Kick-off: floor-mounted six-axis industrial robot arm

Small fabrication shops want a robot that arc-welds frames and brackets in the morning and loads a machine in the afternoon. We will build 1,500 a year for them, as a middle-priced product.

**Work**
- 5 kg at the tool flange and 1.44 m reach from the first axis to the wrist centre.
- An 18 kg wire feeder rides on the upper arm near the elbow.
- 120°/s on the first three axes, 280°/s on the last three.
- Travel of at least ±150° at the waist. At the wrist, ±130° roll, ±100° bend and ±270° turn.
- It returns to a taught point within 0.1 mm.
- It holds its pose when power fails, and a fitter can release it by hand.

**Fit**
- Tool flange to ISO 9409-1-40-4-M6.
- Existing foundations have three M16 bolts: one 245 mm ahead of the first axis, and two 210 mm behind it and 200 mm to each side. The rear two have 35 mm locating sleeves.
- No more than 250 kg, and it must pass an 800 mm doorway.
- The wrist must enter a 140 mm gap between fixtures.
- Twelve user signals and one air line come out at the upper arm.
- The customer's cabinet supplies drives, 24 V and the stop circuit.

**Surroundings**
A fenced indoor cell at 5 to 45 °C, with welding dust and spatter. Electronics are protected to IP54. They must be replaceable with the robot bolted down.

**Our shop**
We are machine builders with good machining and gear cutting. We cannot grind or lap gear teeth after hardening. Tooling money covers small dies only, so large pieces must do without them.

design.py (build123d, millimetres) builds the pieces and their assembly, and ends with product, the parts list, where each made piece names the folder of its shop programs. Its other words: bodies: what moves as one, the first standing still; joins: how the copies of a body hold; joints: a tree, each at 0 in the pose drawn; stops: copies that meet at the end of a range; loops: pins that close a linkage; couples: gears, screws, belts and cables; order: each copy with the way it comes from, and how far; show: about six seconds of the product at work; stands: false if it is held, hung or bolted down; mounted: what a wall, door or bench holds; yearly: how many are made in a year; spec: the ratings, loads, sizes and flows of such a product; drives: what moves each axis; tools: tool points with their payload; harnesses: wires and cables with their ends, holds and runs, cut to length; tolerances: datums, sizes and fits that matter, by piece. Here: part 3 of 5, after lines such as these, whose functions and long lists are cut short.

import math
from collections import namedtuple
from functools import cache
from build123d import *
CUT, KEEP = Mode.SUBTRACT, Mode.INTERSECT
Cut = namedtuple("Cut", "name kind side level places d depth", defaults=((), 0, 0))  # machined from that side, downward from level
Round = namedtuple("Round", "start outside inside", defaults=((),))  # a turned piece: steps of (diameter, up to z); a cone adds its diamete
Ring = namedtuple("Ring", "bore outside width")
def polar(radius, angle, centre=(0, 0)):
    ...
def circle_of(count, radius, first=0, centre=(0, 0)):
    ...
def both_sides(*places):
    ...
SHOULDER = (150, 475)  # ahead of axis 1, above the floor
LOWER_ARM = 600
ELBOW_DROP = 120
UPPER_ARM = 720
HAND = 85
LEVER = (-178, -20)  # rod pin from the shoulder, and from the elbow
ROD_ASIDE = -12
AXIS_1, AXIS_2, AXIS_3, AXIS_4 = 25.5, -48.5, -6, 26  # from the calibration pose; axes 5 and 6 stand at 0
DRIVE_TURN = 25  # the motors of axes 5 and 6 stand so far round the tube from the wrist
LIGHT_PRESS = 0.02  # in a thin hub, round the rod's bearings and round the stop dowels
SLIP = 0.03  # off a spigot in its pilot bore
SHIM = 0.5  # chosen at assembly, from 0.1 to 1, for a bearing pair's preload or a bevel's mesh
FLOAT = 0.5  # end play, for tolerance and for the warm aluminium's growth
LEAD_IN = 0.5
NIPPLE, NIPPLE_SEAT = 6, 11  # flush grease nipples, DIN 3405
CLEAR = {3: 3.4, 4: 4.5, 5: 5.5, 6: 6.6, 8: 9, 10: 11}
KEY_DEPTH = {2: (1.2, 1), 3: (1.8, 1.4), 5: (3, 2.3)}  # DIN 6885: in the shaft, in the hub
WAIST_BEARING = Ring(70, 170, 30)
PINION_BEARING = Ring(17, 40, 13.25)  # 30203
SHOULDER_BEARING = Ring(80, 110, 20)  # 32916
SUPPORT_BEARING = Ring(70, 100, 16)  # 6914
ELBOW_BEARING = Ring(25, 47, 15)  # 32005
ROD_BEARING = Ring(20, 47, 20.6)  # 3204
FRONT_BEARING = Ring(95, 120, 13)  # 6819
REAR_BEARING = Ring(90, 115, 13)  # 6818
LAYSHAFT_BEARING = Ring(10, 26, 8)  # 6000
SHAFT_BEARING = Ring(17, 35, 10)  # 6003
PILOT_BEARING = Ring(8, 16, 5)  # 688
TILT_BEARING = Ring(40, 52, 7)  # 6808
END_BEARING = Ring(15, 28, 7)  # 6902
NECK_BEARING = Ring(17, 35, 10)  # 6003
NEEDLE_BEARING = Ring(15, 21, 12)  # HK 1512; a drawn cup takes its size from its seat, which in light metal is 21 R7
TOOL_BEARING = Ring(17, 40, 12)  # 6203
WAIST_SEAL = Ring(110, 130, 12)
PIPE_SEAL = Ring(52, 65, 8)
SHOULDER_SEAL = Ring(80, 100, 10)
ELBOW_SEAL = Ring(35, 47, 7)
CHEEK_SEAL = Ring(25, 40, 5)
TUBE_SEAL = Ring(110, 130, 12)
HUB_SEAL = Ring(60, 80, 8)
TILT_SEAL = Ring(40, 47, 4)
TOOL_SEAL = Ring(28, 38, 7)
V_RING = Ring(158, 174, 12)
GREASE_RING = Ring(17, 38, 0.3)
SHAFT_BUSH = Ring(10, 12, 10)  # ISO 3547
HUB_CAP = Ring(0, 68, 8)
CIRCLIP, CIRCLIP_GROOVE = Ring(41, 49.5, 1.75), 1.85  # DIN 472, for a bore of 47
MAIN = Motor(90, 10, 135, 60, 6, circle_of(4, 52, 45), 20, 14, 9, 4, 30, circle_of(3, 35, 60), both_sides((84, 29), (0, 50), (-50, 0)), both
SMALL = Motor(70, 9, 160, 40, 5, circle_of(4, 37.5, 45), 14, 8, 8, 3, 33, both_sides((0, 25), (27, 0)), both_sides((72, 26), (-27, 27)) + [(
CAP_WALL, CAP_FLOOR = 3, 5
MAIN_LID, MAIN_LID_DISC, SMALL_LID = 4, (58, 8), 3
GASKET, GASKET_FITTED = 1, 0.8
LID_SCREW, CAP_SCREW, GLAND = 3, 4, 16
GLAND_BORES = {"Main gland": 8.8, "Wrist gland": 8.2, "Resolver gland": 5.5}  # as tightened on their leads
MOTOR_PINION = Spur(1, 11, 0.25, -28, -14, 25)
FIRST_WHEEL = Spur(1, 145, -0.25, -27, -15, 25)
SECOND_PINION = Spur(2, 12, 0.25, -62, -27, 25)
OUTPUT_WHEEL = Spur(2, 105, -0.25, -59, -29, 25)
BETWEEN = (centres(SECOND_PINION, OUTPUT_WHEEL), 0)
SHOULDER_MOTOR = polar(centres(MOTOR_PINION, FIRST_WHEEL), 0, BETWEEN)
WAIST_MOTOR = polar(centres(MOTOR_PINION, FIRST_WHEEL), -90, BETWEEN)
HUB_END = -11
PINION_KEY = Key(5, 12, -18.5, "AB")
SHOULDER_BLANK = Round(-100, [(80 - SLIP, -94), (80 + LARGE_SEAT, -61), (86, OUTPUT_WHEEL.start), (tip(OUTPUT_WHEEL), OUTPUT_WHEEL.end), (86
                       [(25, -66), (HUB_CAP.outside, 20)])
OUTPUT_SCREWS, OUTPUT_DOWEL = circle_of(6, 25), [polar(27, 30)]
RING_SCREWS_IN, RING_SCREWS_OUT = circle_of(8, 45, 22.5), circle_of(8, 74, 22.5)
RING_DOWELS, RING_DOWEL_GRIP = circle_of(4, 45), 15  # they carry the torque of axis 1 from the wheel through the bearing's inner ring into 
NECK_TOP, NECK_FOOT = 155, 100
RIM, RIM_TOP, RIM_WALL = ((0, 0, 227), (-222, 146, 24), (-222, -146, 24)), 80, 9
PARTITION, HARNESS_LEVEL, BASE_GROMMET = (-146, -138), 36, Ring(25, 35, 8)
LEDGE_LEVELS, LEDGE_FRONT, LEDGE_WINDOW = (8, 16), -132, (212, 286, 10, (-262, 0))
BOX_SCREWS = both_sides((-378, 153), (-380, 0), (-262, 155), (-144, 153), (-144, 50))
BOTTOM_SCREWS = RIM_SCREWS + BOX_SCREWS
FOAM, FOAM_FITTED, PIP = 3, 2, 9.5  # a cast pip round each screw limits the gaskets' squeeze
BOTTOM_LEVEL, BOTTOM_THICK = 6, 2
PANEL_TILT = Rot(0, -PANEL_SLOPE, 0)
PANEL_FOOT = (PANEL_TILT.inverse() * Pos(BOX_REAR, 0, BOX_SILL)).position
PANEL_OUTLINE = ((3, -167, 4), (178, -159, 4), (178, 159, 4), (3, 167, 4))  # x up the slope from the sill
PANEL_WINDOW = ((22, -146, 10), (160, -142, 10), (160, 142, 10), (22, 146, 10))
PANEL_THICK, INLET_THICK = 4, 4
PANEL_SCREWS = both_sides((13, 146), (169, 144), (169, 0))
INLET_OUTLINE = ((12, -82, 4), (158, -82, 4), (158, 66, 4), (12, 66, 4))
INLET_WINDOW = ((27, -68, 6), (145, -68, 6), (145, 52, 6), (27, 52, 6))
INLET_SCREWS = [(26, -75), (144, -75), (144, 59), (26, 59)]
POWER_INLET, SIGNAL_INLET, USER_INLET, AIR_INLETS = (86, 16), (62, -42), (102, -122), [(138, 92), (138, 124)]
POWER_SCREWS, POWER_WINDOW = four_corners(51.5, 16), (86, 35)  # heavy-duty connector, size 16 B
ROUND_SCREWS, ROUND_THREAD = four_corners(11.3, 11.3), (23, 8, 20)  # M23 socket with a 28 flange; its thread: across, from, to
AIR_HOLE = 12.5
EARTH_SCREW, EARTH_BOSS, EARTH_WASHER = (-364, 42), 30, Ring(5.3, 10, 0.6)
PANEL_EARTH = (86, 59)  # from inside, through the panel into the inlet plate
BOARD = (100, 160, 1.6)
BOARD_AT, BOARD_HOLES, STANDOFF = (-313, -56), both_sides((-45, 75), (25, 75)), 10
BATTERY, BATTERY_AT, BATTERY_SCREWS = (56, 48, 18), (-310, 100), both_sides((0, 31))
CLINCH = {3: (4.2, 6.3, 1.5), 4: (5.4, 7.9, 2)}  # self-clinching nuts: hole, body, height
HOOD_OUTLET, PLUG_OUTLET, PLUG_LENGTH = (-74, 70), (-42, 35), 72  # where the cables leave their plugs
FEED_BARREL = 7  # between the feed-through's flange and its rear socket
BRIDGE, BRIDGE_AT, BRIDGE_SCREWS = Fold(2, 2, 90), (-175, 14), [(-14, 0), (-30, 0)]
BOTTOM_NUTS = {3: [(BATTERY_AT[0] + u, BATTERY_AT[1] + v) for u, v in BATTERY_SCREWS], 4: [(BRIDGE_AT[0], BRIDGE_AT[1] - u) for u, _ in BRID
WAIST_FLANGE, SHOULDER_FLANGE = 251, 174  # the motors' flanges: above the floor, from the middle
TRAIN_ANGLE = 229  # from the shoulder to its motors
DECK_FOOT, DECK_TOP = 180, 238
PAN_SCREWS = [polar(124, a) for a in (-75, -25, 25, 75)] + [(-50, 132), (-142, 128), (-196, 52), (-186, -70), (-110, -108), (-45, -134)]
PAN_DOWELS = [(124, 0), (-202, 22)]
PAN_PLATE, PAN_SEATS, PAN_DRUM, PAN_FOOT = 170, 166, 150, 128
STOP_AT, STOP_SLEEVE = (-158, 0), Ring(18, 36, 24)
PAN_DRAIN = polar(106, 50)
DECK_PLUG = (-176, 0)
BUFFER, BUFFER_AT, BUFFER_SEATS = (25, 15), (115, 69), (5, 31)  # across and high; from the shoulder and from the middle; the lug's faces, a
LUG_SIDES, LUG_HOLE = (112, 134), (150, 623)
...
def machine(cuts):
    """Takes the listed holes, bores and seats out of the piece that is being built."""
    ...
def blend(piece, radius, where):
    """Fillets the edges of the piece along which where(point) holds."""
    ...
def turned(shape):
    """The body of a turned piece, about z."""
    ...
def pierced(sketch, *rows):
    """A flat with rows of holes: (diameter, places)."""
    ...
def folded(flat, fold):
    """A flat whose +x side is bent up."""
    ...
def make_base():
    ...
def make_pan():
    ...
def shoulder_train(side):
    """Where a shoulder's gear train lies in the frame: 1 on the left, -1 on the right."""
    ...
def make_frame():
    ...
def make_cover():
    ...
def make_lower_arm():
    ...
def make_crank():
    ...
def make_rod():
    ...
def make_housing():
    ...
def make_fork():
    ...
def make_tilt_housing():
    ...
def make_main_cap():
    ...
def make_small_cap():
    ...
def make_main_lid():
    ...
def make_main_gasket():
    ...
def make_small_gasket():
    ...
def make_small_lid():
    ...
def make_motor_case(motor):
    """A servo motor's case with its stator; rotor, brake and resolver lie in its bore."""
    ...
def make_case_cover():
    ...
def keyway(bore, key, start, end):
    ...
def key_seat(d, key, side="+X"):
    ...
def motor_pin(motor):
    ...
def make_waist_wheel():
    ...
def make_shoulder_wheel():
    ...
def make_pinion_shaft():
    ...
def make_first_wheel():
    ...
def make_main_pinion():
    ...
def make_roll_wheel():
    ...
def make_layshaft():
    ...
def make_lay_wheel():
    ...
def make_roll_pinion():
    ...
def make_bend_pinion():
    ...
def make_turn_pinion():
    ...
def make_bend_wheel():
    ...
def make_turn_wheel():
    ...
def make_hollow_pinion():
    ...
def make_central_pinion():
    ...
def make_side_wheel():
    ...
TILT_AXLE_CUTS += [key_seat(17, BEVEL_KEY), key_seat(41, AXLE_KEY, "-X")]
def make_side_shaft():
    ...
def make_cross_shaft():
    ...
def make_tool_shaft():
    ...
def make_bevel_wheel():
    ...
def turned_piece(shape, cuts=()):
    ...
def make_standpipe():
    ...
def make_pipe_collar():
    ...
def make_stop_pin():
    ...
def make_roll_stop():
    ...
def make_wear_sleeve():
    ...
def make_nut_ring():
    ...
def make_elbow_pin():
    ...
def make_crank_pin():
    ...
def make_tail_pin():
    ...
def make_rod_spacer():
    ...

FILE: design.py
def make_tube():
    with BuildPart() as tube:
        add(turned(TUBE))
        machine(TUBE_CUTS)
        add([Rot(0, 0, turn) * hole for turn in ROLL_DOGS for hole in holes(ROLL_DOG_CUT)], mode=CUT)
    return tube.part


def make_bearing_holder():
    return turned_piece(BEARING_HOLDER)


def make_carrier():
    return turned_piece(CARRIER, CARRIER_CUTS)

def make_motor_plate():
    return turned_piece(MOTOR_PLATE, MOTOR_PLATE_CUTS)


def make_tilt_axle():
    return turned_piece(TILT_AXLE, TILT_AXLE_CUTS)


def make_tool_spacer():
    return turned_piece(TOOL_SPACER)


def make_side_cover():
    return turned_piece(SIDE_COVER, SIDE_COVER_CUTS)


def make_nose_cap():
    return turned_piece(NOSE_CAP, NOSE_CAP_CUTS)


def make_tool_disc():
    with BuildPart() as flange:
        add(turned(TOOL_DISC))
        add(keyway(17, TOOL_KEY, TOOL_DISC.start, HAND), mode=CUT)
        machine(TOOL_DISC_CUTS)
    return flange.part


def make_hollow_shaft():
    return turned_piece(HOLLOW_SHAFT, [key_seat(SHAFT_BEARING.bore, key) for key in HOLLOW_KEYS])


def make_central_shaft():
    return turned_piece(CENTRAL_SHAFT, [key_seat(8, key) for key in CENTRAL_KEYS])


# ================================================================ sheet metal
def plate(flat, thickness):
    with BuildPart() as sheet:
        extrude(flat, thickness, dir=(0, 0, 1))
    return sheet.part


PANEL_THREADS = [(4, INLET_SCREWS), (3, shifted(ROUND_SCREWS, USER_INLET))]
INLET_THREADS = [(4, shifted(POWER_SCREWS, POWER_INLET)), (3, shifted(ROUND_SCREWS, SIGNAL_INLET)), (5, [PANEL_EARTH])]
CLIP_THREADS = [(5, [CLIP_SCREW])]
BRACKET_THREADS = [(3, shifted(ROUND_SCREWS, USER_OUTLET))]


def panel_flat():
    return pierced(outline(*PANEL_OUTLINE) - outline(*INLET_WINDOW), (CLEAR[5], PANEL_SCREWS + [PANEL_EARTH]), (20, [USER_INLET]), (AIR_HOLE, AIR_INLETS))


def inlet_flat():
    return pierced(outline(*INLET_OUTLINE) - oblong(*POWER_WINDOW, 2, POWER_INLET), (CLEAR[4], INLET_SCREWS), (20, [SIGNAL_INLET]))


def bottom_flat():
    return pierced(belt(RIM, -RIM_WALL - 3) + oblong(270, 328, 6, (-254, 0)), (CLEAR[5], BOTTOM_SCREWS), (4.2, shifted(BOARD_HOLES, BOARD_AT)),
                   *[(CLINCH[d][0], places) for d, places in BOTTOM_NUTS.items()])


def panel_gasket_flat():
    return pierced(outline(*PANEL_OUTLINE) - outline(*PANEL_WINDOW), (PIP + 1.5, PANEL_SCREWS))


def bottom_gasket_flat():
    wide, long, _, middle = LEDGE_WINDOW
    return pierced(oblong(wide + 42, long + 42, 6, middle) - oblong(*LEDGE_WINDOW), (PIP + 1.5, BOX_SCREWS))


def make_panel_gasket():
    return plate(panel_gasket_flat(), FOAM)


def make_bottom_gasket():
    return plate(bottom_gasket_flat(), FOAM)


def bracket_flat():
    return pierced(outline(*BRACKET), (CLEAR[5], BRACKET_SCREWS), (ROUND_THREAD[0] + 0.5, [USER_OUTLET]), (AIR_HOLE, [AIR_OUTLET]),
                   *[(ring.outside, [place]) for ring, place in zip(GROMMET_RINGS, GROMMETS)])


def retainer_flat():
    return pierced(oblong(50, 38, 3), (CLEAR[3], RETAINER_SCREWS), (14, [(0, 0)]), (21, SIDE_SHAFTS))


def tab_flat():
    return pierced(outline((-33.5, -14, 8), (-12, -22), (72, -22, 5), (72, 22, 5), (-12, 22), (-33.5, 14, 8)), (CLEAR[10], [(-TAB_SCREW, 0)]), (24, [(46, 0)]))


def guide_flat():
    return pierced(oblong(GUIDE_FOOT + GUIDE_LENGTH, GUIDE_WIDTH, 5, ((GUIDE_LENGTH - GUIDE_FOOT) / 2, 0)), (CLEAR[5], GUIDE_SCREWS))


def bridge_flat():
    return pierced(outline((-38, -14, 3), (40, -14, 3), (40, 14, 3), (-38, 14, 3)) - oblong(6, 14, 2, (20, 0)), (CLEAR[4], BRIDGE_SCREWS))


def stay_flat():
    return pierced(outline((-16, -30, 3), (10, -30), (30, -16), (STAY_LENGTH, -16, 4), (STAY_LENGTH, 16, 4), (30, 16), (10, 30), (-16, 30, 3)),
                   (CLEAR[4], [(-STAY_FOOT, y) for y, _ in STAY_SCREWS]))


def clip_plate_flat():
    return pierced(outline(*CLIP_PLATE), (CLEAR[5], CLIP_PLATE_SCREWS))


def pad_cover_flat():
    return pierced(oblong(PAD_COVER[0], PAD_COVER[0], 3), (CLEAR[6], [(0, 0)]))


def make_pad_cover():
    return plate(pad_cover_flat(), PAD_COVER[1])


def make_clip_plate():
    return plate(pierced(clip_plate_flat(), *CLIP_THREADS), CLIP_PLATE_THICK)


def make_panel():
    with BuildPart() as panel:
        add(plate(pierced(panel_flat(), *PANEL_THREADS), PANEL_THICK))
        chamfer(panel.faces().sort_by(Axis.Z)[-1].outer_wire().edges(), LEAD_IN)
    return panel.part


def make_inlet_plate():
    return plate(pierced(inlet_flat(), *INLET_THREADS), INLET_THICK)


def make_bottom_plate():
    return plate(bottom_flat(), BOTTOM_THICK)


def make_bracket():
    return plate(pierced(bracket_flat(), *BRACKET_THREADS), BRACKET_THICK)


def make_retainer():
    return plate(retainer_flat(), RETAINER_THICK)


def make_lifting_tab():
    return folded(tab_flat(), TAB)


def make_cable_guide():
    return folded(guide_flat(), GUIDE)


def make_tie_bridge():
    return folded(bridge_flat(), BRIDGE)


def make_cable_stay():
    return folded(stay_flat(), STAY)


def make_board():
    return plate(pierced(oblong(*BOARD[:2]), (3.2, BOARD_HOLES)), BOARD[2])


# ================================================================ mouldings
def damper_shell():
    with BuildPart() as damper:
        add(pad(oblong(*DAMPER[:2], 6), "Z", 0, DAMPER[2], draft=3, edge=2))
        add(pad(oblong(DAMPER_CHANNEL + 1, 2 * DAMPER[1], centre=(ROD_ASIDE, 0)), "Z", DAMPER[2], DAMPER_FLOOR, draft=2.5, edge=1), mode=CUT)
        add([pad(disc(15, place), "Z", DAMPER[2], DAMPER_BUSH.width + 0.5, draft=3) for place in DAMPER_SCREWS], mode=CUT)
    return damper.part


def make_damper():
    with BuildPart() as damper:
        add(damper_shell())
        add([pad(disc(DAMPER_BUSH.outside, place), "Z", 0, DAMPER_BUSH.width + 0.5, draft=1) for place in DAMPER_SCREWS], mode=CUT)
        add(pad(oblong(15, 19, 4, (DAMPER_SCREWS[0][0], 0)), "Z", 0, 7, draft=3, edge=1), mode=CUT)
    return damper.part


# ================================================================ bought parts
def sleeve(bore, outside, start, end):
    return revolved([(bore / 2, start), (outside / 2, start), (outside / 2, end), (bore / 2, end)])


def hexagon(across_flats):
    return outline(*circle_of(6, across_flats / math.sqrt(3)))


SCREW_HEAD = {3: (5.5, 2.5), 4: (7, 3), 5: (8.5, 4), 6: (10, 5), 8: (13, 6), 10: (16, 8)}  # ISO 4762: head, socket


@cache
def make_screw(name):
    """A socket screw by its standard's name; the origin lies under the head, or on top of a countersunk one."""
    standard, size = name.split(" M")
    d, length = map(int, size.split("x"))
    head, socket = SCREW_HEAD[d]
    shank = [(0, -length), (0.42 * d, -length), (d / 2, 0.08 * d - length)]
    heads = {"ISO4762": [(d / 2, 0), (head / 2, 0), (head / 2, 0.9 * d), (head / 2 - 0.1 * d, d), (0, d)],
             "ISO7380": [(d / 2, 0), (0.95 * d, 0), (0.95 * d, 0.12 * d), (0.75 * d, 0.38 * d), (0.42 * d, 0.55 * d), (0, 0.55 * d)],
             "ISO10642": [(d / 2, -0.62 * d), (1.12 * d, 0), (0, 0)]}[standard]
    with BuildPart() as screw:
        add(revolved(shank + heads))
        add(pad(hexagon(socket if standard == "ISO4762" else 0.62 * d), "Z", heads[-1][1], heads[-1][1] - 0.42 * d), mode=CUT)
    return screw.part


def race(ring):
    return ring.bore + (0.48 if ring is WAIST_BEARING else 0.32) * (ring.outside - ring.bore)


def raceway(ring, play=0):
    return sleeve(race(ring) - 0.08 * (ring.outside - ring.bore) + 2 * play, ring.outside, 0.25 * ring.width + play, 0.75 * ring.width - play)


@cache
def make_inner_ring(ring):
    with BuildPart() as inner:
        add(sleeve(ring.bore, race(ring), 0, ring.width))
        add(raceway(ring), mode=CUT)
        if ring is WAIST_BEARING:
            machine([Cut("fixing holes", "drill", "-Z", 0, RING_SCREWS_IN, CLEAR[8], ring.width), Cut("dowel holes", "drill", "-Z", 0, RING_DOWELS, 8, ring.width)])
    return inner.part


@cache
def make_outer_ring(ring):
    with BuildPart() as outer:
        add(sleeve(race(ring) + (6 if ring is WAIST_BEARING else 0.4 * (ring.outside - ring.bore)), ring.outside, 0, ring.width))
        add([raceway(ring, 0.03), sleeve(race(ring) + 0.4, ring.outside, 0.3, ring.width - 0.3)])  # rolling elements and cage
        if ring is WAIST_BEARING:
            machine([Cut("fixing holes", "drill", "-Z", 0, RING_SCREWS_OUT, CLEAR[8], ring.width)])
    return outer.part


@cache
def make_seal(ring):
    """A radial lip seal; its lip is drawn 0.1 into the shaft."""
    r, outer, wide, skin = ring.bore / 2, ring.outside / 2, ring.width, min(ring.width / 4, 1.6)
    return revolved([(r + 0.4, 0), (outer, 0), (outer, wide), (outer - skin, wide), (outer - skin, skin), (r + 0.4 + skin, skin), (r + skin, 0.85 * wide), (r - 0.1, 0.7 * wide)])


def make_v_ring():
    r, outer, wide = V_RING.bore / 2, V_RING.outside / 2, V_RING.width
    return revolved([(0.98 * r, 0), (outer - 2, 0), (outer - 1, 6), (r + 3, 8), (outer, wide - 1), (outer, wide + 0.1), (r, 9), (0.98 * r, 6)])  # stretched by 2% onto its seat


def make_o_ring(motor):
    with BuildPart() as ring:
        Torus(motor.pilot / 2 + 3, 1)
    return ring.part


@cache
def make_dowel(d, length):
    return turned(Round(0, [(d, length)]))


def make_diamond_pin(d, length, shank):
    """The second pin of a joint. Its head is relieved along x, toward the round one, so it only stops the turn."""
    with BuildPart() as pin:
        add(make_dowel(d + LIGHT_PRESS, length))
        head = outline((0.35 * d, 0), (0, 0.65 * d), (-0.35 * d, 0), (0, -0.65 * d)) & disc(d - SLIP)
        add(pad(disc(2 * d) - head, "Z", shank, length), mode=CUT)
    return pin.part


@cache
def make_spring_pin(d, length):
    return sleeve(0.6 * d, d, -length / 2, length / 2)


@cache
def make_key(key):
    rounded = belt([(0, side * (key.length - key.width) / 2, key.width / 2) for side in (1, -1)])
    with BuildPart() as piece:
        add(pad(rounded, "X", 0, key.width))
        if key.form == "AB":
            add(pad(oblong(key.width, key.length / 2, centre=(0, key.length / 4)), "X", 0, key.width))
    return piece.part


@cache
def make_washer(ring):
    return sleeve(ring.bore, ring.outside, 0, ring.width)


def make_shim(ring):
    return make_washer(Ring(ring.bore + 0.1, ring.outside - 0.1, ring.width))


def make_circlip():
    with BuildPart() as clip:
        add(make_washer(CIRCLIP))
        add(pad(oblong(CIRCLIP.outside, 12, centre=(CIRCLIP.outside / 2, 0)), "Z", 0, CIRCLIP.width), mode=CUT)
        add([pad(disc(2, place), "Z", 0, CIRCLIP.width) for place in both_sides(polar(22.2, 22))], mode=CUT)
    return clip.part


def make_hub_cap():
    r, wide = HUB_CAP.outside / 2 + 0.1, HUB_CAP.width
    return revolved([(r - 2, 0), (r, 0), (r, wide), (0, wide), (0, wide - 2), (r - 2, wide - 2)])


def make_clinch_nut(d):
    hole, body, high = CLINCH[d]
    return revolved([(d / 2, -0.9), (hole / 2, -0.9), (hole / 2, 0), (body / 2, 0), (body / 2, high), (d / 2, high)])


def make_bulkhead_nut():
    with BuildPart() as nut:
        add(pad(hexagon(18), "Z", 0, 6))
        add(revolved([(6, 0), (9, 0), (10.4, 1.1), (10.4, 4.9), (9, 6), (6, 6)]), mode=KEEP)
    return nut.part


def make_rotor(motor):
    r, end = motor.nose / 2, -motor.nose_length
    with BuildPart() as rotor:
        add(revolved([(motor.shank / 2, end), (r, end), (r, 22.1), (motor.nose + 2, 22.1), (motor.nose + 2, motor.length - 44.1), (6, motor.length - 44.1),
                      (6, motor.length + 6), (0, motor.length + 6), (0, 14), (motor.shank / 2, 14)]))
        machine([motor_pin(motor)._replace(level=r, depth=motor.nose + 0.5)])
    return rotor.part


def make_brake(motor):
    return sleeve(12.4, 2 * motor.nose + 5, motor.length - 44, motor.length - 14)


def make_resolver(motor):
    return sleeve(12.4, 26, motor.length - 10, motor.length + 8)


def threaded_fitting(thread, length, across_flats, body, bore=0):
    """A hexagon on a male thread that points to -z, with a round body (radius, z) above it."""
    with BuildPart() as fitting:
        add(pad(hexagon(across_flats), "Z", 0, 4))
        add(revolved([(0, -length), (thread / 2, -length), (thread / 2, 1), *body, (0, body[-1][1])]))
        if bore:
            add(pad(disc(bore), "Z", -length, body[-1][1]), mode=CUT)
    return fitting.part


def make_gland(bore):
    return threaded_fitting(GLAND, 6, 19, [(8, 6), (10, 6), (10, 15), (7, 19)], bore)


def make_air_coupling(bore=6):
    return threaded_fitting(12, 12, 17, [(6.5, 4), (6.5, 12)], bore)


def make_oil_plug():
    with BuildPart() as plug:
        add(revolved([(0, -7), (6, -7), (6, 0), (8.5, 0), (8.5, 3), (0, 3)]))
        add(pad(hexagon(6), "Z", 3, -3), mode=CUT)
    return plug.part


def make_breather():
    return threaded_fitting(12, 7, 17, [(7, 4), (7, 7)])


def make_nipple():
    with BuildPart() as nipple:
        add(pad(hexagon(7), "Z", 0, 3))
        add(pad(disc(NIPPLE), "Z", -6, 0))
        add(revolved([(0, 1.5), (1, 1.5), (2.5, 3), (0, 3)]), mode=CUT)
    return nipple.part


def make_buffer():
    across, high = BUFFER
    return revolved([(0, -12), (4, -12), (4, 0), (across / 2, 0), (across / 2, high, 2), (0, high)])


def make_grease_ring():
    """Clamped under a bearing's cone; its rim runs close to the cup."""
    r, outer, thick = GREASE_RING.bore / 2 + 0.05, GREASE_RING.outside / 2, GREASE_RING.width
    return revolved([(r, 0), (13, 0), (14, -1.5), (outer, -1.5), (outer, thick - 0.1), (outer - thick, thick - 0.1), (outer - thick, thick - 1.5), (14.2, thick - 1.5),
                     (13.2, thick), (r, thick)])


def make_needle_bearing():
    bore, outside, wide = NEEDLE_BEARING
    return sleeve(bore + 0.03, outside, 0, wide)


def make_grommet(across, hole, wide):
    bore, seat = across / 2, hole / 2
    return revolved([(bore, -2), (seat + 2, -2), (seat + 2, 0), (seat, 0), (seat, wide), (seat + 2, wide), (seat + 2, wide + 2), (bore, wide + 2)])


def clip_eye(bore):
    return bore / 2 + 9, bore / 2 + 2.5


def make_clip(bore):
    """A P-clip on its screw; the bundle runs along x."""
    eye = clip_eye(bore)
    with BuildPart() as clip:
        add(pad(disc(bore + 5, eye), "X", -CLIP_WIDTH / 2, CLIP_WIDTH / 2))
        add(pad(oblong(CLIP_WIDTH, eye[0] + 6, centre=(0, eye[0] / 2 - 3)), "Z", 0, 2))
        add([pad(disc(bore, eye), "X", -CLIP_WIDTH, CLIP_WIDTH), pad(disc(CLEAR[5]), "Z", 0, 2)], mode=CUT)
    return clip.part


def make_battery():
    with BuildPart() as battery:
        add(pad(oblong(*BATTERY[:2], 5), "Z", 0, BATTERY[2], edge=3))
        add(plate(pierced(oblong(14, 72, 4), (CLEAR[3], BATTERY_SCREWS)), 3))
    return battery.part


def make_power_socket():
    with BuildPart() as socket:
        add(plate(pierced(oblong(113, 43, 4), (CLEAR[4], POWER_SCREWS)), 4))
        add(pad(oblong(93, 43, 5), "Z", 4, 27))
        add(pad(oblong(POWER_WINDOW[0] - 2, POWER_WINDOW[1] - 2, 2), "Z", -14, 39))
        add([pad(belt([(x, 13, 6), (x * 0.8, 34, 4)]), "Y", side * 21.5, side * 24) for x in (-28, 28) for side in (1, -1)])  # locking levers
    return socket.part


def make_power_hood():
    with BuildPart() as hood:
        add(pad(outline((-46.5, 27), (46.5, 27), (44, 66, 6), (26, 92, 6), (-40, 92, 6), (-46.5, 50)), "Y", -21.5, 21.5))
        blend(hood, 3, lambda p: abs(p.Y) > 21)
        add(pad(oblong(POWER_WINDOW[0] - 2, POWER_WINDOW[1] - 2, 2), "Z", 27, 39), mode=CUT)
        add([pad(disc(30, (0, HOOD_OUTLET[1])), "X", -36, HOOD_OUTLET[0], edge=3), pad(Pos(0, HOOD_OUTLET[1]) * hexagon(33), "X", -52, -64)])
    return hood.part


def make_round_socket():
    with BuildPart() as socket:
        add(plate(pierced(oblong(28, 28, 2), (CLEAR[3], ROUND_SCREWS)), 3))
        add([pad(disc(19.6), "Z", -12, ROUND_THREAD[1]), pad(disc(ROUND_THREAD[0]), "Z", *ROUND_THREAD[1:])])
    return socket.part


def make_feed_through():
    """Joins a plug behind the bracket to the user's plug in front of it."""
    across, start, end = ROUND_THREAD
    with BuildPart() as socket:
        add(plate(pierced(oblong(28, 28, 2), (CLEAR[3], ROUND_SCREWS)), 3))
        add(pad(disc(across), "Z", -end, FEED_BARREL + end))
    return socket.part


def screwed_on(*outside):
    """What screws onto a round socket; outside runs from its mouth to the axis."""
    across, start, end = ROUND_THREAD
    return revolved([(across / 2, start), *outside, (0, end), (across / 2, end)])


def make_angled_plug():
    with BuildPart() as plug:
        add(screwed_on((13.5, 8), (13.5, 24), (12, 25), (12, 46, 8), (0, 46)))
        add(pad(disc(19, (0, PLUG_OUTLET[1])), "X", 0, PLUG_OUTLET[0], edge=3))
    return plug.part


def make_straight_plug():
    return screwed_on((13, 8), (13, 21, 2), (10, 25, 2), (10, 48, 12), (7, 58, 12), (6.5, PLUG_LENGTH), (0, PLUG_LENGTH))


def make_dust_cap():
    return screwed_on((14, 8), (14, 23, 2), (0, 23))


# ================================================================ where the links stand
GROUND = Location()
FRAME = Rot(0, 0, AXIS_1)
LOWER = FRAME * Pos(SHOULDER[0], 0, SHOULDER[1]) * Rot(0, AXIS_2, 0)
CRANK = FRAME * Pos(SHOULDER[0], 0, SHOULDER[1]) * Rot(0, AXIS_3, 0)
ROD = CRANK * Pos(LEVER[0], ROD_ASIDE, LEVER[1]) * Rot(0, AXIS_2 - AXIS_3, 0)
UPPER = LOWER * Pos(0, 0, LOWER_ARM) * Rot(0, AXIS_3 - AXIS_2, 0) * Pos(0, 0, ELBOW_DROP)
ROLL = UPPER * Rot(AXIS_4, 0, 0)
DRIVE = ROLL * Rot(DRIVE_TURN, 0, 0)
WRIST = ROLL * Pos(UPPER_ARM, 0, 0)
AHEAD, LEFT, RIGHT, OVER = Plane.YZ.location, Rot(-90, 0, 0), Rot(90, 0, 0), Rot(180, 0, 0)  # lay a piece's z along +x, +y, -y, -z
CASE_AXIS, TUBE_AXIS, DRIVE_AXIS, TOOL_AXIS = UPPER * AHEAD, ROLL * AHEAD, DRIVE * AHEAD, WRIST * AHEAD
PANEL = PANEL_TILT * Pos(PANEL_FOOT) * Pos(0, 0, FOAM_FITTED)
INLETS = PANEL * Pos(0, 0, PANEL_THICK + INLET_THICK)
TRAINS = [FRAME * Pos(0, 0, WAIST_FLANGE) * Rot(0, 0, 180), FRAME * shoulder_train(1), FRAME * shoulder_train(-1)]
SHOULDERS = TRAINS[1:]


def spot(frame, place=(0, 0), z=0, turn=0):
    return frame * Pos(*place, z) * Rot(0, 0, turn)


def spots(frame, side, level, places):
    """Places on a face, with z along its outward side."""
    return [frame * Plane(plane_at(side[1], level).from_local_coords(place), z_dir=unit(side)).location for place in places]


def aimed(frame, side, level, pair):
    """The second of two places on a face, with x toward the first."""
    first, second = [plane_at(side[1], level).from_local_coords(place) for place in pair]
    return frame * Plane(second, first - second, unit(side)).location


def in_mesh(gear, at, turn, mate, mate_at):
    """The angle at which the mate's teeth fall into the gaps of a gear that stands at turn."""
    line = math.degrees(math.atan2(mate_at[1] - at[1], mate_at[0] - at[0]))
    return line + 180 + (180 + (line - turn) * gear.teeth) / mate.teeth


OUTPUT_TURNS = [-AXIS_1 - 180, TRAIN_ANGLE + AXIS_2, -TRAIN_ANGLE - AXIS_3]
PINION_TURNS = [in_mesh(OUTPUT_WHEEL, (0, 0), turn, SECOND_PINION, BETWEEN) for turn in OUTPUT_TURNS]
MOTOR_CENTRES = [WAIST_MOTOR, SHOULDER_MOTOR, SHOULDER_MOTOR]
OUTPUTS = [spot(train, turn=turn) for train, turn in zip(TRAINS, OUTPUT_TURNS)]
PINIONS = [spot(train, BETWEEN, turn=turn) for train, turn in zip(TRAINS, PINION_TURNS)]
MAIN_MOTORS = [spot(train, centre) for train, centre in zip(TRAINS, MOTOR_CENTRES)]
MAIN_ROTORS = [spot(motor, turn=in_mesh(FIRST_WHEEL, BETWEEN, turn, MOTOR_PINION, centre)) for motor, turn, centre in zip(MAIN_MOTORS, PINION_TURNS, MOTOR_CENTRES)]
LAY_TURN = in_mesh(ROLL_WHEEL, (0, 0), AXIS_4 + DRIVE_TURN, ROLL_SECOND, LAY)
LAY_AXIS = spot(CASE_AXIS, LAY, turn=LAY_TURN)
SIDE_AXES = [spot(spot(TOOL_AXIS, turn=turn), (SIDE, 0)) * OVER for turn in (0, 180)]
SHAFT_TURN = in_mesh(SIDE_WHEEL, (SIDE, 0), 0, SHAFT_PINION, (0, 0))
SHAFT_AXIS = spot(TUBE_AXIS, turn=SHAFT_TURN)
SMALL_MOTORS = [spot(CASE_AXIS, ROLL_MOTOR, ROLL_FLANGE, -90)] + [spot(DRIVE_AXIS, centre, WRIST_FLANGE, turn) * OVER for centre, turn in zip(WRIST_MOTORS, (0, 180))]
SMALL_ROTORS = [spot(CASE_AXIS, ROLL_MOTOR, ROLL_FLANGE, in_mesh(ROLL_FIRST, LAY, LAY_TURN, ROLL_PINION, ROLL_MOTOR))] + [
    spot(DRIVE_AXIS, centre, WRIST_FLANGE, in_mesh(BEND_WHEEL, (0, 0), SHAFT_TURN - DRIVE_TURN, BEND_PINION, centre)) * OVER for centre in WRIST_MOTORS]
MOTORS = [(MAIN, place) for place in MAIN_MOTORS] + [(SMALL, place) for place in SMALL_MOTORS]
ELBOW_AXES = [LOWER * Pos(0, 0, LOWER_ARM) * side for side in (LEFT, RIGHT)]
ROD_AXES = [ROD * Pos(0, 0, z) * LEFT for _, z in ROD_ENDS]
CHEEK_AXES = [WRIST * LEFT, WRIST * RIGHT]
STOP_PLACE = spot(FRAME, STOP_AT, PAN_DRUM + 2) * OVER
ROLL_STOP_PLACE = spot(UPPER, (ROLL_STOP_AT, 0), ROLL_STOP_SEAT)
BUFFER_PLACES = [FRAME * Pos(SHOULDER[0] + BUFFER_AT[0], side * BUFFER_AT[1], SHOULDER[1] + seat) * way
                 for side in (1, -1) for way, seat in zip((OVER, GROUND), BUFFER_SEATS)]
NIPPLE_PLACES = (spots(DRIVE_AXIS, "-Z", WRIST_FLANGE, [PLATE_NIPPLE]) + spots(WRIST, "+Z", GEAR_NIPPLE_SEAT, [GEAR_NIPPLE])
                 + spots(WRIST, "-Z", FORK_NIPPLE_SEAT, FORK_NIPPLES) + spots(WRIST, "-Z", TILT_NIPPLE_SEAT, [TILT_NIPPLE]))
OIL_PLUGS = (spots(FRAME, "-Z", PAN_DRUM + 2, [PAN_DRAIN])
             + [place for train in SHOULDERS for place in spots(train, "+Z", COVER_TOP - 1.5, COVER_PLUGS) + spots(train, "+Z", COVER_SEATS, COVER_DRAINS)]
             + spots(UPPER, "-Z", CASE_PLUG_SEAT, [CASE_PLUG]))
PINION_SEATS = [(SECOND_PINION.start - PINION_BEARING.width, HUB_END + lift) for lift in (GREASE_RING.width, 0, 0)]
DAMPER_PLACE = LOWER * Plane((ARM_REAR, 0, DAMPER_AT), (0, 1, 0), (-1, 0, 0)).location
PAD_PLACE = spot(LOWER * AHEAD, ARM_PAD_AT, ARM_PAD_FACE)
TAB_PLACE = FRAME * Plane((LUG_HOLE[0], LUG_SIDES[1], LUG_HOLE[1] + TAB_SCREW), (0, 0, 1), (0, 1, 0)).location
GUIDE_PLACE, BRIDGE_PLACE = spot(FRAME, GUIDE_AT, GUIDE_SEAT), spot(GROUND, BRIDGE_AT, BOTTOM_LEVEL, -90)
STAY_PLACE = spot(DRIVE_AXIS, (0, STAY_SCREWS[0][1] - STAY_FOOT), WRIST_FLANGE, -90) * OVER
CLIPS = {"Large clip": [spot(FRAME, DECK_CLIPS[1], GUIDE_SEAT, 215), UPPER * Pos(INNER_CLIP[0], CHEEK_SIDES[0], INNER_CLIP[1]) * RIGHT],
         "Loop clip": [UPPER * Pos(CLIP_SCREW[0], -CHEEK_SIDES[1] - CLIP_PLATE_THICK, CLIP_SCREW[1]) * RIGHT],
         "Small clip": [spot(FRAME, DECK_CLIPS[0], GUIDE_SEAT, -80)]}
OUTLET_PLACE = spot(CASE_AXIS, USER_OUTLET, CASE_BACK - BRACKET_THICK) * OVER
USER_PLUG_PLACE = spot(OUTLET_PLACE, z=FEED_BARREL)
AIR_COUPLINGS = [spot(PANEL, AIR_INLETS[0], PANEL_THICK), spot(CASE_AXIS, AIR_OUTLET, CASE_BACK)]
BULKHEAD_NUTS = [spot(PANEL, place) * OVER for place in AIR_INLETS] + [spot(CASE_AXIS, AIR_OUTLET, CASE_BACK - BRACKET_THICK) * OVER]
ROUND_SOCKETS = [spot(INLETS, SIGNAL_INLET), spot(PANEL, USER_INLET, PANEL_THICK)]

# Name: sizes, what is bought, grams, places
BEARINGS = {
    "Waist bearing": (WAIST_BEARING, "crossed roller bearing 70x170x30 with fixing and dowel holes", 4000, [Pos(0, 0, NECK_TOP)]),
    "Pinion bearing": (PINION_BEARING, "tapered roller bearing 30203 17x40x13.25", 80,
                       [spot(axis, z=z) for axis, seats in zip(PINIONS, PINION_SEATS) for z in seats]),
    "Shoulder bearing": (SHOULDER_BEARING, "tapered roller bearing 32916 80x110x20", 550, [spot(axis, z=z) for axis in SHOULDERS for z in (-81, 0)]),
    "Support bearing": (SUPPORT_BEARING, "ball bearing 6914-2RS 70x100x16", 340, [spot(LOWER * RIGHT, z=36)]),
    "Rod bearing": (ROD_BEARING, "double row ball bearing 3204-2RS 20x47x20.6", 160, [spot(axis, z=-ROD_BEARING.width / 2) for axis in ROD_AXES]),
    "Elbow bearing": (ELBOW_BEARING, "tapered roller bearing 32005 25x47x15", 115, [spot(axis, z=59) for axis in ELBOW_AXES]),
    "Front bearing": (FRONT_BEARING, "ball bearing 6819 95x120x13", 300, [spot(CASE_AXIS, z=FRONT_SEAT)]),
    "Rear bearing": (REAR_BEARING, "ball bearing 6818 90x115x13", 280, [spot(CASE_AXIS, z=TUBE.start)]),
    "Gear bearing": (LAYSHAFT_BEARING, "BEARING 6000", 19, [spot(LAY_AXIS, z=z) for z in (CASE_FLOOR, LAYSHAFT.start)] + [spot(axis, z=72) for axis in SIDE_AXES]),
    "Shaft bearing": (SHAFT_BEARING, "BEARING 6003", 39, [spot(TUBE_AXIS, z=HUB_BACK), spot(TOOL_AXIS, z=GEAR_BACK - SHAFT_BEARING.width)]),
    "Pilot bearing": (PILOT_BEARING, "BEARING 688", 4, [spot(CASE_AXIS, ROLL_MOTOR, CASE_JOINT - 5), spot(TUBE_AXIS, z=-101 - FLOAT), spot(TOOL_AXIS, z=GEAR_FLOOR)]),
    "Tilt bearing": (TILT_BEARING, "ball bearing 6808-2RS 40x52x7", 34, [spot(axis, z=TILT_BEARING_IN) for axis in CHEEK_AXES]),
    "End bearing": (END_BEARING, "BEARING 6902", 16, [spot(axis, z=WHEEL_BACK + SHIM) for axis in CHEEK_AXES]),
    "Neck bearing": (NECK_BEARING, "BEARING 6003", 39, [spot(TOOL_AXIS, z=NECK_BEARING_AT), spot(CHEEK_AXES[1], z=MITRE.back + SHIM)]),
    "Tool bearing": (TOOL_BEARING, "BEARING 6203", 65, [spot(TOOL_AXIS, z=NOSE_START)]),
}
SEALS = {
    "Waist seal": (WAIST_SEAL, [Pos(0, 0, PAN_FOOT + 1)]),
    "Pipe seal": (PIPE_SEAL, [Pos(0, 0, 242) * OVER]),
    "Shoulder seal": (SHOULDER_SEAL, [spot(axis, z=-92) for axis in SHOULDERS]),
    "Elbow seal": (ELBOW_SEAL, [spot(axis, z=ELBOW_OUT - LEAD_IN) * OVER for axis in ELBOW_AXES]),
    "Cheek seal": (CHEEK_SEAL, [spot(axis, z=CHEEK_SIDES[0]) for axis in ELBOW_AXES]),
    "Tube seal": (TUBE_SEAL, [spot(CASE_AXIS, z=BARREL_END - 1) * OVER]),
    "Hub seal": (HUB_SEAL, [spot(CASE_AXIS, z=CASE_JOINT - 10)]),
    "Tilt seal": (TILT_SEAL, [spot(axis, z=TILT_BEARING_IN - TILT_SEAL.width) for axis in CHEEK_AXES]),
    "Tool seal": (TOOL_SEAL, [spot(TOOL_AXIS, z=72) * OVER]),
}
SHIMS = {
    "Pinion shim": (Ring(34, 40, SHIM), [spot(train, BETWEEN, seats[1] + PINION_BEARING.width) for train, seats in zip(TRAINS, PINION_SEATS)]),
    "Shoulder shim": (Ring(100, 110, SHIM), [spot(axis, z=SHOULDER_BEARING.width) for axis in SHOULDERS]),
    "Elbow shim": (Ring(12, 25, SHIM), [spot(axis, z=ELBOW_PIN.start - SHIM) for axis in ELBOW_AXES]),
    "Tube shim": (Ring(114, 120, SHIM), [spot(CASE_AXIS, z=FRONT_SEAT - SHIM)]),
    "Mesh shim": (Ring(17, 24, SHIM), [spot(axis, z=SIDE - SHIM) for axis in CHEEK_AXES]),
    "End shim": (Ring(15, 21, SHIM), [spot(axis, z=WHEEL_BACK) for axis in CHEEK_AXES]),
    "Mitre shim": (Ring(17, 24, SHIM), [spot(TOOL_AXIS, z=NECK_BEARING_AT - SHIM), spot(CHEEK_AXES[1], z=MITRE.back)]),
    "Cross shim": (Ring(17, 24, 3), [spot(CHEEK_AXES[1], z=MITRE.back + SHIM + NECK_BEARING.width)]),
}
SCREWS = {
    "Neck ring screw": ("ISO4762 M8x120", spots(GROUND, "-Z", NECK_FOOT + 2, RING_SCREWS_IN)),
    "Pan ring screw": ("ISO4762 M8x45", spots(FRAME, "+Z", NECK_TOP + WAIST_BEARING.width, RING_SCREWS_OUT)),
    "Pan screw": ("ISO4762 M8x30", spots(FRAME, "-Z", PAN_SEATS, PAN_SCREWS)),
    "Cover screw": ("ISO4762 M8x25", [place for train in SHOULDERS for place in spots(train, "+Z", COVER_SEATS, COVER_SCREWS)]),
    "Output screw": ("ISO4762 M10x50", [place for axis in OUTPUTS[1:] for place in spots(axis, "+Z", SHOULDER_BLANK.inside[0][1], OUTPUT_SCREWS)]),
    "Main motor screw": ("ISO4762 M6x20", [place for motor in MAIN_MOTORS for place in spots(motor, "+Z", MAIN.foot, MAIN.screws)]),
    "Wrist motor screw": ("ISO4762 M5x16", [place for motor in SMALL_MOTORS for place in spots(motor, "+Z", SMALL.foot, SMALL.screws)]),
    "Cap screw": ("ISO4762 M4x12", [place for motor, at in MOTORS for place in spots(at, "+Z", motor.length + CAP_FLOOR, motor.cap_screws)]),
    "Lid screw": ("ISO7380 M3x10", [place for motor, at in MOTORS for place in
                                    spots(at, "+Z", motor.length + motor.cap_height + GASKET_FITTED + (MAIN_LID if motor is MAIN else SMALL_LID), motor.lid_screws)]),
    "Rod pin screw": ("ISO4762 M10x30", spots(CRANK, "-Y", 12 - DISC_OUT, [LEVER]) + spots(UPPER, "-Y", -66, [TAIL_PIN])),
    "Elbow screw": ("ISO4762 M10x60", [spot(axis, z=ELBOW_PIN.inside[0][1]) for axis in ELBOW_AXES]),
    "Damper screw": ("ISO7380 M6x14", spots(DAMPER_PLACE, "+Z", DAMPER_BUSH.width, DAMPER_SCREWS)),
    "Datum screw": ("ISO7380 M6x10", [spot(PAD_PLACE, z=PAD_COVER[1])]),
    "Roll wheel screw": ("ISO4762 M5x30", spots(DRIVE_AXIS, "-Z", ROLL_WHEEL.start + 5, ROLL_SCREWS)),
    "Roll stop screw": ("ISO7380 M5x14", spots(ROLL_STOP_PLACE, "-Z", ROLL_STOP.start, ROLL_STOP_SCREWS)),
    "Case screw": ("ISO4762 M5x25", spots(CASE_AXIS, "-Z", CASE_BACK, CASE_SCREWS)),
    "Bracket screw": ("ISO4762 M5x30", spots(CASE_AXIS, "-Z", CASE_BACK - BRACKET_THICK, BRACKET_SCREWS)),
    "Carrier screw": ("ISO10642 M5x16", spots(DRIVE_AXIS, "-Z", CARRIER.inside[0][1], CARRIER_SCREWS)),
    "Plate screw": ("ISO4762 M5x16", spots(DRIVE_AXIS, "-Z", WRIST_FLANGE, PLATE_SCREWS)),
    "Stay screw": ("ISO7380 M4x10", spots(DRIVE_AXIS, "-Z", WRIST_FLANGE - STAY.thickness, STAY_SCREWS)),
    "Fork screw": ("ISO4762 M5x20", spots(WRIST, "+X", SCREW_SEAT, FORK_SCREWS)),
    "Retainer screw": ("ISO7380 M3x8", spots(WRIST, "-X", GEAR_FLOOR - RETAINER_THICK, RETAINER_SCREWS)),
    "Side cover screw": ("ISO10642 M3x10", [place for axis in CHEEK_AXES for place in spots(axis, "+Z", SIDE_COVER_TOP, SIDE_COVER_SCREWS)]),
    "Nose screw": ("ISO10642 M3x16", spots(TOOL_AXIS, "+Z", 72, NOSE_SCREWS)),
    "Disc screw": ("ISO7380 M6x14", [spot(TOOL_AXIS, z=77)]),
    "Panel screw": ("ISO7380 M5x14", spots(PANEL, "+Z", PANEL_THICK, PANEL_SCREWS)),
    "Inlet screw": ("ISO7380 M4x8", spots(INLETS, "+Z", 0, INLET_SCREWS) + spots(INLETS, "+Z", 4, shifted(POWER_SCREWS, POWER_INLET))),
    "Socket screw": ("ISO7380 M3x8", [place for socket in ROUND_SOCKETS + [OUTLET_PLACE] for place in spots(socket, "+Z", 3, ROUND_SCREWS)]),
    "Bottom screw": ("ISO7380 M5x12", spots(GROUND, "-Z", BOTTOM_LEVEL - BOTTOM_THICK, BOTTOM_SCREWS)),
    "Board screw": ("ISO7380 M3x8", spots(GROUND, "+Z", BOTTOM_LEVEL - BOTTOM_THICK + STANDOFF + BOARD[2], shifted(BOARD_HOLES, BOARD_AT))),
    "Battery screw": ("ISO7380 M3x8", spots(GROUND, "+Z", BOTTOM_LEVEL + 3, shifted(BATTERY_SCREWS, BATTERY_AT))),
    "Bridge screw": ("ISO7380 M4x6", spots(BRIDGE_PLACE, "+Z", BRIDGE.thickness, BRIDGE_SCREWS)),
    "Earth screw": ("ISO7380 M5x10", [Pos(*EARTH_SCREW, EARTH_BOSS + EARTH_WASHER.width + 1), spot(PANEL, PANEL_EARTH, -EARTH_WASHER.width - 1) * OVER]),
    "Guide screw": ("ISO7380 M5x12", spots(GUIDE_PLACE, "+Z", GUIDE.thickness, GUIDE_SCREWS)),
    "Tab screw": ("ISO4762 M10x40", [spot(TAB_PLACE, (-TAB_SCREW, 0), TAB.thickness)]),
    "Clip plate screw": ("ISO7380 M5x14", spots(UPPER, "-Y", -CHEEK_SIDES[1] - CLIP_PLATE_THICK, CLIP_PLATE_SCREWS)),
    "Clip screw": ("ISO7380 M5x10", [spot(place, z=2) for places in CLIPS.values() for place in places]),
}
PINNED_JOINTS = [(FRAME, "+Z", DECK_FOOT - 7, PAN_DOWELS)] + [(train, "-Z", COVER_JOINT + 7, COVER_DOWELS) for train in SHOULDERS]
DIAMOND_PINS = {
    "Joint diamond pin": ((6, 16, 7), [aimed(*joint) for joint in PINNED_JOINTS]),
    "Case diamond pin": ((4, 10, 6), [aimed(CASE_AXIS, "-Z", CASE_JOINT + 6, CASE_DOWELS)]),
}
DOWELS = {
    "Joint dowel": ((6, 16), [aimed(*joint, pair[::-1]) for *joint, pair in PINNED_JOINTS]),
    "Output dowel": ((8, 20), [spot(axis, OUTPUT_DOWEL[0], SHOULDER_BLANK.start - 9) for axis in OUTPUTS[1:]]),
    "Ring dowel": ((8, 80), spots(GROUND, "+Z", NECK_TOP - RING_DOWEL_GRIP, RING_DOWELS)),
    "Stop dowel": ((10, 20), [place for turn in ROLL_DOGS for place in spots(spot(TUBE_AXIS, turn=turn), "+Y", ROLL_DOG_CUT.level - ROLL_DOG_GRIP, ROLL_DOG_CUT.places)]),
    "Case dowel": ((4, 10), spots(CASE_AXIS, "-Z", CASE_JOINT + 6, CASE_DOWELS[:1])),
    "Tube dowel": ((4, 10), spots(DRIVE_AXIS, "-Z", TUBE.start + 6, ROLL_DOWEL) + spots(TUBE_AXIS, "+Z", TUBE_END - 6, FORK_DOWEL)
                   + spots(DRIVE_AXIS, "-Z", HUB_BACK + 6, CARRIER_DOWEL)),
}


def keyed(axis, d, key):
    return spot(axis, (d / 2 - KEY_DEPTH[key.width][0], 0), key.middle)


KEYS = {
    "Pinion key": (PINION_KEY, [keyed(axis, 17, PINION_KEY) for axis in PINIONS]),
    "Wheel key": (LAY_KEY, [keyed(LAY_AXIS, 10, LAY_KEY), keyed(SHAFT_AXIS, SHAFT_BEARING.bore, HOLLOW_KEYS[0])] + [keyed(axis, 10, SIDE_KEY) for axis in SIDE_AXES]),
    "Short key": (HOLLOW_KEYS[1], [keyed(SHAFT_AXIS, SHAFT_BEARING.bore, HOLLOW_KEYS[1])]),
    "Small key": (CENTRAL_KEYS[0], [keyed(SHAFT_AXIS, 8, key) for key in CENTRAL_KEYS]),
    "Bevel key": (BEVEL_KEY, [keyed(axis, 17, BEVEL_KEY) for axis in CHEEK_AXES]),
    "Axle key": (AXLE_KEY, [keyed(spot(CHEEK_AXES[0], turn=180), 41, AXLE_KEY)]),
    "Tool key": (TOOL_KEY, [keyed(TOOL_AXIS, 17, TOOL_KEY)]),
}


def each(piece, places):
    return [place * piece for place in places]


def screws(name):
    return each(make_screw(SCREWS[name][0]), SCREWS[name][1])


def inner_rings(name):
    return each(make_inner_ring(BEARINGS[name][0]), BEARINGS[name][3])


def outer_rings(name):
    return each(make_outer_ring(BEARINGS[name][0]), BEARINGS[name][3])


def seals(name):
    return each(make_seal(SEALS[name][0]), SEALS[name][1])


def shims(name):
    return each(make_shim(SHIMS[name][0]), SHIMS[name][1])


def dowels(name):
    return each(make_dowel(*DOWELS[name][0]), DOWELS[name][1])


def diamond_pins(name):
    return each(make_diamond_pin(*DIAMOND_PINS[name][0]), DIAMOND_PINS[name][1])


def keys(name):
    return each(make_key(KEYS[name][0]), KEYS[name][1])


def clips(name):
    return each(make_clip(CLIP_BORES[name]), CLIPS[name])


def glands(name, k, motors):
    return each(make_gland(GLAND_BORES[name]), [spot(at, motor.glands[k], motor.length) * OVER for motor, at in motors])


def pinned(axes, cut):
    return [spot(axis, z=cut.places[0][1]) * Rot(0, 90, 0) for axis in axes]


if __name__ == "__main__":
    side_cover = make_side_cover()
    assembly = Compound(children=[
        GROUND * make_base(),  # Base-1
        Pos(0, 0, BOTTOM_LEVEL - BOTTOM_THICK) * make_bottom_plate(),  # Bottom plate-1
        *each(sleeve(3, 4.2, 0, STANDOFF), spots(GROUND, "+Z", BOTTOM_LEVEL - BOTTOM_THICK, shifted(BOARD_HOLES, BOARD_AT))),  # Standoff
        *each(make_clinch_nut(3), spots(GROUND, "-Z", BOTTOM_LEVEL - BOTTOM_THICK, BOTTOM_NUTS[3])),  # Battery nut
        *each(make_clinch_nut(4), spots(GROUND, "-Z", BOTTOM_LEVEL - BOTTOM_THICK, BOTTOM_NUTS[4])),  # Bridge nut
        *each(make_washer(EARTH_WASHER), [Pos(*EARTH_SCREW, EARTH_BOSS), spot(PANEL, PANEL_EARTH) * OVER]),  # Earth washer
        Pos(0, 0, BOTTOM_LEVEL) * make_bottom_gasket(),  # Bottom gasket-1
        spot(PANEL, z=-FOAM) * make_panel_gasket(),  # Panel gasket-1
        Pos(PARTITION[0], 0, HARNESS_LEVEL) * AHEAD * make_grommet(*BASE_GROMMET),  # Base grommet-1
        Pos(*BOARD_AT, BOTTOM_LEVEL - BOTTOM_THICK + STANDOFF) * make_board(),  # Measurement board-1
        Pos(*BATTERY_AT, BOTTOM_LEVEL) * make_battery(),  # Battery-1
        BRIDGE_PLACE * make_tie_bridge(),  # Tie bridge-1
        PANEL * make_panel(),  # Connector panel-1
        spot(PANEL, z=PANEL_THICK) * make_inlet_plate(),  # Inlet plate-1
        spot(INLETS, POWER_INLET) * make_power_socket(),  # Power socket-1
        spot(INLETS, POWER_INLET) * make_power_hood(),  # Power hood-1
        ROUND_SOCKETS[0] * make_round_socket(),  # Round socket-1
        ROUND_SOCKETS[1] * make_round_socket(),  # User inlet-1
        ROUND_SOCKETS[0] * make_angled_plug(),  # Signal plug-1
        OUTLET_PLACE * make_feed_through(),  # User socket-1
        *each(make_dust_cap(), [ROUND_SOCKETS[1], OUTLET_PLACE * OVER]),  # Dust cap
        USER_PLUG_PLACE * make_straight_plug(),  # User plug-1
        *each(make_air_coupling(), AIR_COUPLINGS),  # Air coupling
        spot(PANEL, AIR_INLETS[1], PANEL_THICK) * make_air_coupling(bore=0),  # Blanking plug-1
        *each(make_bulkhead_nut(), BULKHEAD_NUTS),  # Bulkhead nut
        Pos(0, 0, NECK_TOP - 25) * make_standpipe(),  # Standpipe-1
        *each(make_pipe_collar(), [Pos(0, 0, NECK_TOP + 105), Pos(0, 0, NECK_FOOT + 2) * OVER]),  # Pipe collar
        GROUND * make_wear_sleeve(),  # Wear sleeve-1
        OUTPUTS[0] * make_waist_wheel(),  # Waist wheel-1
        Pos(0, 0, WAIST_FLANGE) * make_nut_ring(),  # Nut ring-1
        FRAME * make_pan(),  # Waist pan-1
        STOP_PLACE * make_stop_pin(),  # Stop pin-1
        STOP_PLACE * make_washer(STOP_SLEEVE),  # Stop sleeve-1
        FRAME * make_frame(),  # Frame-1
        *each(make_cover(), SHOULDERS),  # Shoulder cover
        *each(make_oil_plug(), OIL_PLUGS),  # Oil plug
        spot(FRAME, DECK_PLUG, 247) * make_breather(),  # Breather plug-1
        *each(make_nipple(), NIPPLE_PLACES),  # Grease nipple
        *each(make_buffer(), BUFFER_PLACES),  # Buffer
        TAB_PLACE * make_lifting_tab(),  # Lifting tab-1
        GUIDE_PLACE * make_cable_guide(),  # Cable guide-1
        *each(make_shoulder_wheel(), OUTPUTS[1:]),  # Shoulder wheel
        *each(make_hub_cap(), [spot(axis, z=11) for axis in OUTPUTS[1:]]),  # Hub cap
        *each(make_pinion_shaft(), PINIONS),  # Pinion shaft
        spot(PINIONS[0], z=HUB_END) * make_grease_ring(),  # Grease ring-1
        *each(make_first_wheel(), PINIONS),  # First wheel
        *each(make_main_pinion(), MAIN_ROTORS),  # Main pinion
        *each(make_spring_pin(MAIN.pin, MAIN.nose - 2), pinned(MAIN_ROTORS, motor_pin(MAIN))),  # Main pinion pin
        *each(make_motor_case(MAIN), MAIN_MOTORS),  # Main motor
        *each(make_rotor(MAIN), MAIN_ROTORS),  # Main rotor
        *each(make_brake(MAIN), MAIN_MOTORS),  # Main brake
        *each(make_resolver(MAIN), MAIN_MOTORS),  # Main resolver
        *each(make_o_ring(MAIN), [spot(motor, z=0.8) for motor in MAIN_MOTORS]),  # Main O-ring
        *each(make_main_cap(), [spot(motor, z=MAIN.length) for motor in MAIN_MOTORS]),  # Main cap
        *each(make_main_gasket(), [spot(motor, z=MAIN.length + MAIN.cap_height) for motor in MAIN_MOTORS]),  # Main gasket
        *each(make_main_lid(), [spot(motor, z=MAIN.length + MAIN.cap_height + GASKET_FITTED) for motor in MAIN_MOTORS]),  # Main lid
        *glands("Main gland", 0, MOTORS[:3]),  # Main gland
        *glands("Wrist gland", 0, MOTORS[3:]),  # Wrist gland
        *glands("Resolver gland", 1, MOTORS),  # Resolver gland
        LOWER * make_lower_arm(),  # Lower arm-1
        DAMPER_PLACE * make_damper(),  # Rod damper-1
        *each(make_washer(DAMPER_BUSH), spots(DAMPER_PLACE, "+Z", 0, DAMPER_SCREWS)),  # Damper bush
        PAD_PLACE * make_pad_cover(),  # Datum cover-1
        CRANK * make_crank(),  # Crank-1
        ROD * make_rod(),  # Parallel rod-1
        *each(make_circlip(), [spot(axis, z=ROD_BEARING.width / 2) for axis in ROD_AXES]),  # Rod circlip
        ROD_AXES[0] * make_crank_pin(),  # Crank pin-1
        ROD_AXES[1] * make_tail_pin(),  # Tail pin-1
        *each(make_rod_spacer(), [spot(axis, z=ROD_BOSS - ROD_ASIDE) for axis in ROD_AXES]),  # Rod spacer
        *each(make_elbow_pin(), ELBOW_AXES),  # Elbow pin
        UPPER * make_housing(),  # Arm housing-1
        UPPER * make_case_cover(),  # Case cover-1
        spot(CASE_AXIS, z=CASE_BACK - BRACKET_THICK) * make_bracket(),  # Cable bracket-1
        spot(CASE_AXIS, GROMMETS[0], CASE_BACK) * OVER * make_grommet(*GROMMET_RINGS[0]),  # Upper grommet-1
        spot(CASE_AXIS, GROMMETS[1], CASE_BACK) * OVER * make_grommet(*GROMMET_RINGS[1]),  # Lower grommet-1
        *clips("Large clip"),  # Large clip
        *clips("Loop clip"),  # Loop clip
        CLIPS["Loop clip"][0] * Pos(-CLIP_WIDTH / 2, *clip_eye(CLIP_BUSH.outside)) * AHEAD * make_washer(CLIP_BUSH),  # Clip bush-1
        *clips("Small clip"),  # Small clip
        spot(UPPER * RIGHT, z=CHEEK_SIDES[1]) * make_clip_plate(),  # Clip plate-1
        TUBE_AXIS * make_tube(),  # Arm tube-1
        DRIVE_AXIS * make_roll_wheel(),  # Roll wheel-1
        LAY_AXIS * make_layshaft(),  # Layshaft-1
        ROLL_STOP_PLACE * make_roll_stop(),  # Roll stop-1
        spot(ROLL_STOP_PLACE, z=ROLL_STOP_GRIP) * make_washer(ROLL_SLEEVE),  # Roll stop sleeve-1
        LAY_AXIS * make_lay_wheel(),  # Lay wheel-1
        SMALL_ROTORS[0] * make_roll_pinion(),  # Roll pinion-1
        SMALL_ROTORS[1] * make_bend_pinion(),  # Bend pinion-1
        SMALL_ROTORS[2] * make_turn_pinion(),  # Turn pinion-1
        *each(make_spring_pin(SMALL.pin, SMALL.nose - 2), pinned(SMALL_ROTORS, motor_pin(SMALL))),  # Wrist pinion pin
        *each(make_motor_case(SMALL), SMALL_MOTORS),  # Wrist motor
        *each(make_rotor(SMALL), SMALL_ROTORS),  # Wrist rotor
        *each(make_brake(SMALL), SMALL_MOTORS),  # Wrist brake
        *each(make_resolver(SMALL), SMALL_MOTORS),  # Wrist resolver
        *each(make_o_ring(SMALL), [spot(motor, z=0.8) for motor in SMALL_MOTORS]),  # Wrist O-ring
        *each(make_small_cap(), [spot(motor, z=SMALL.length) for motor in SMALL_MOTORS]),  # Wrist cap
        *each(make_small_gasket(), [spot(motor, z=SMALL.length + SMALL.cap_height) for motor in SMALL_MOTORS]),  # Wrist gasket
        *each(make_small_lid(), [spot(motor, z=SMALL.length + SMALL.cap_height + GASKET_FITTED) for motor in SMALL_MOTORS]),  # Wrist lid
        DRIVE_AXIS * make_carrier(),  # Motor carrier-1
        spot(TUBE_AXIS, z=CASE_BACK - V_RING.width) * make_v_ring(),  # V-ring-1
        DRIVE_AXIS * make_motor_plate(),  # Motor plate-1
        spot(TUBE_AXIS, z=WRIST_FLANGE) * pad(disc(13.4), "Z", 0, 2),  # Plate cap-1
        STAY_PLACE * make_cable_stay(),  # Cable stay-1
        SHAFT_AXIS * make_bend_wheel(),  # Bend wheel-1
        SHAFT_AXIS * make_turn_wheel(),  # Turn wheel-1

        SHAFT_AXIS * make_hollow_shaft(),  # Hollow shaft-1
        *each(make_washer(SHAFT_BUSH), [spot(SHAFT_AXIS, z=z) for z in SHAFT_BUSHES]),  # Shaft bush
        SHAFT_AXIS * make_central_shaft(),  # Central shaft-1
        spot(SHAFT_AXIS, z=UPPER_ARM + BEND_PLANE) * make_hollow_pinion(),  # Hollow pinion-1
        spot(SHAFT_AXIS, z=UPPER_ARM + TURN_PLANE) * make_central_pinion(),  # Central pinion-1
        TOOL_AXIS * make_bearing_holder(),  # Bearing holder-1
        WRIST * make_fork(),  # Wrist fork-1
        spot(TOOL_AXIS, z=GEAR_FLOOR - RETAINER_THICK) * make_retainer(),  # Bearing retainer-1
        *each(make_side_shaft(), SIDE_AXES),  # Side shaft
        *each(make_side_wheel(), [spot(SIDE_AXES[0], z=SIDE_KEY.middle) * OVER, spot(SIDE_AXES[1], z=SIDE_KEY.middle)]),  # Side wheel
        *each(make_needle_bearing(), [spot(axis, z=NEEDLES_AT) for axis in SIDE_AXES]),  # Needle bearing
        *each(make_bevel_wheel(), [spot(axis, z=SIDE) for axis in CHEEK_AXES]),  # Bevel wheel
        CHEEK_AXES[0] * side_cover,  # Left side cover-1
        CHEEK_AXES[1] * side_cover,  # Right side cover-1
        *each(pad(disc(END_CAP.outside + 0.4), "Z", 0, -END_CAP.width), [spot(axis, z=SIDE_COVER_TOP) for axis in CHEEK_AXES]),  # End cap
        WRIST * make_tilt_housing(),  # Tilt housing-1
        CHEEK_AXES[0] * make_tilt_axle(),  # Tilt axle-1
        CHEEK_AXES[1] * make_cross_shaft(),  # Cross shaft-1
        TOOL_AXIS * make_tool_spacer(),  # Tool spacer-1
        TOOL_AXIS * make_tool_shaft(),  # Tool shaft-1
        TOOL_AXIS * make_nose_cap(),  # Nose cap-1
        TOOL_AXIS * make_tool_disc(),  # Tool disc-1
        spot(TOOL_AXIS, z=75) * sleeve(6.6, 22, 0, 2),  # Disc washer-1
        *inner_rings("Waist bearing"),  # Waist bearing inner
        spot(FRAME, z=NECK_TOP) * make_outer_ring(WAIST_BEARING),  # Waist bearing outer-1
        *inner_rings("Pinion bearing"),  # Pinion bearing inner
        *outer_rings("Pinion bearing"),  # Pinion bearing outer
        *inner_rings("Shoulder bearing"),  # Shoulder bearing inner
        *outer_rings("Shoulder bearing"),  # Shoulder bearing outer
        *inner_rings("Support bearing"),  # Support bearing inner
        *outer_rings("Support bearing"),  # Support bearing outer
        *inner_rings("Rod bearing"),  # Rod bearing inner
        *outer_rings("Rod bearing"),  # Rod bearing outer
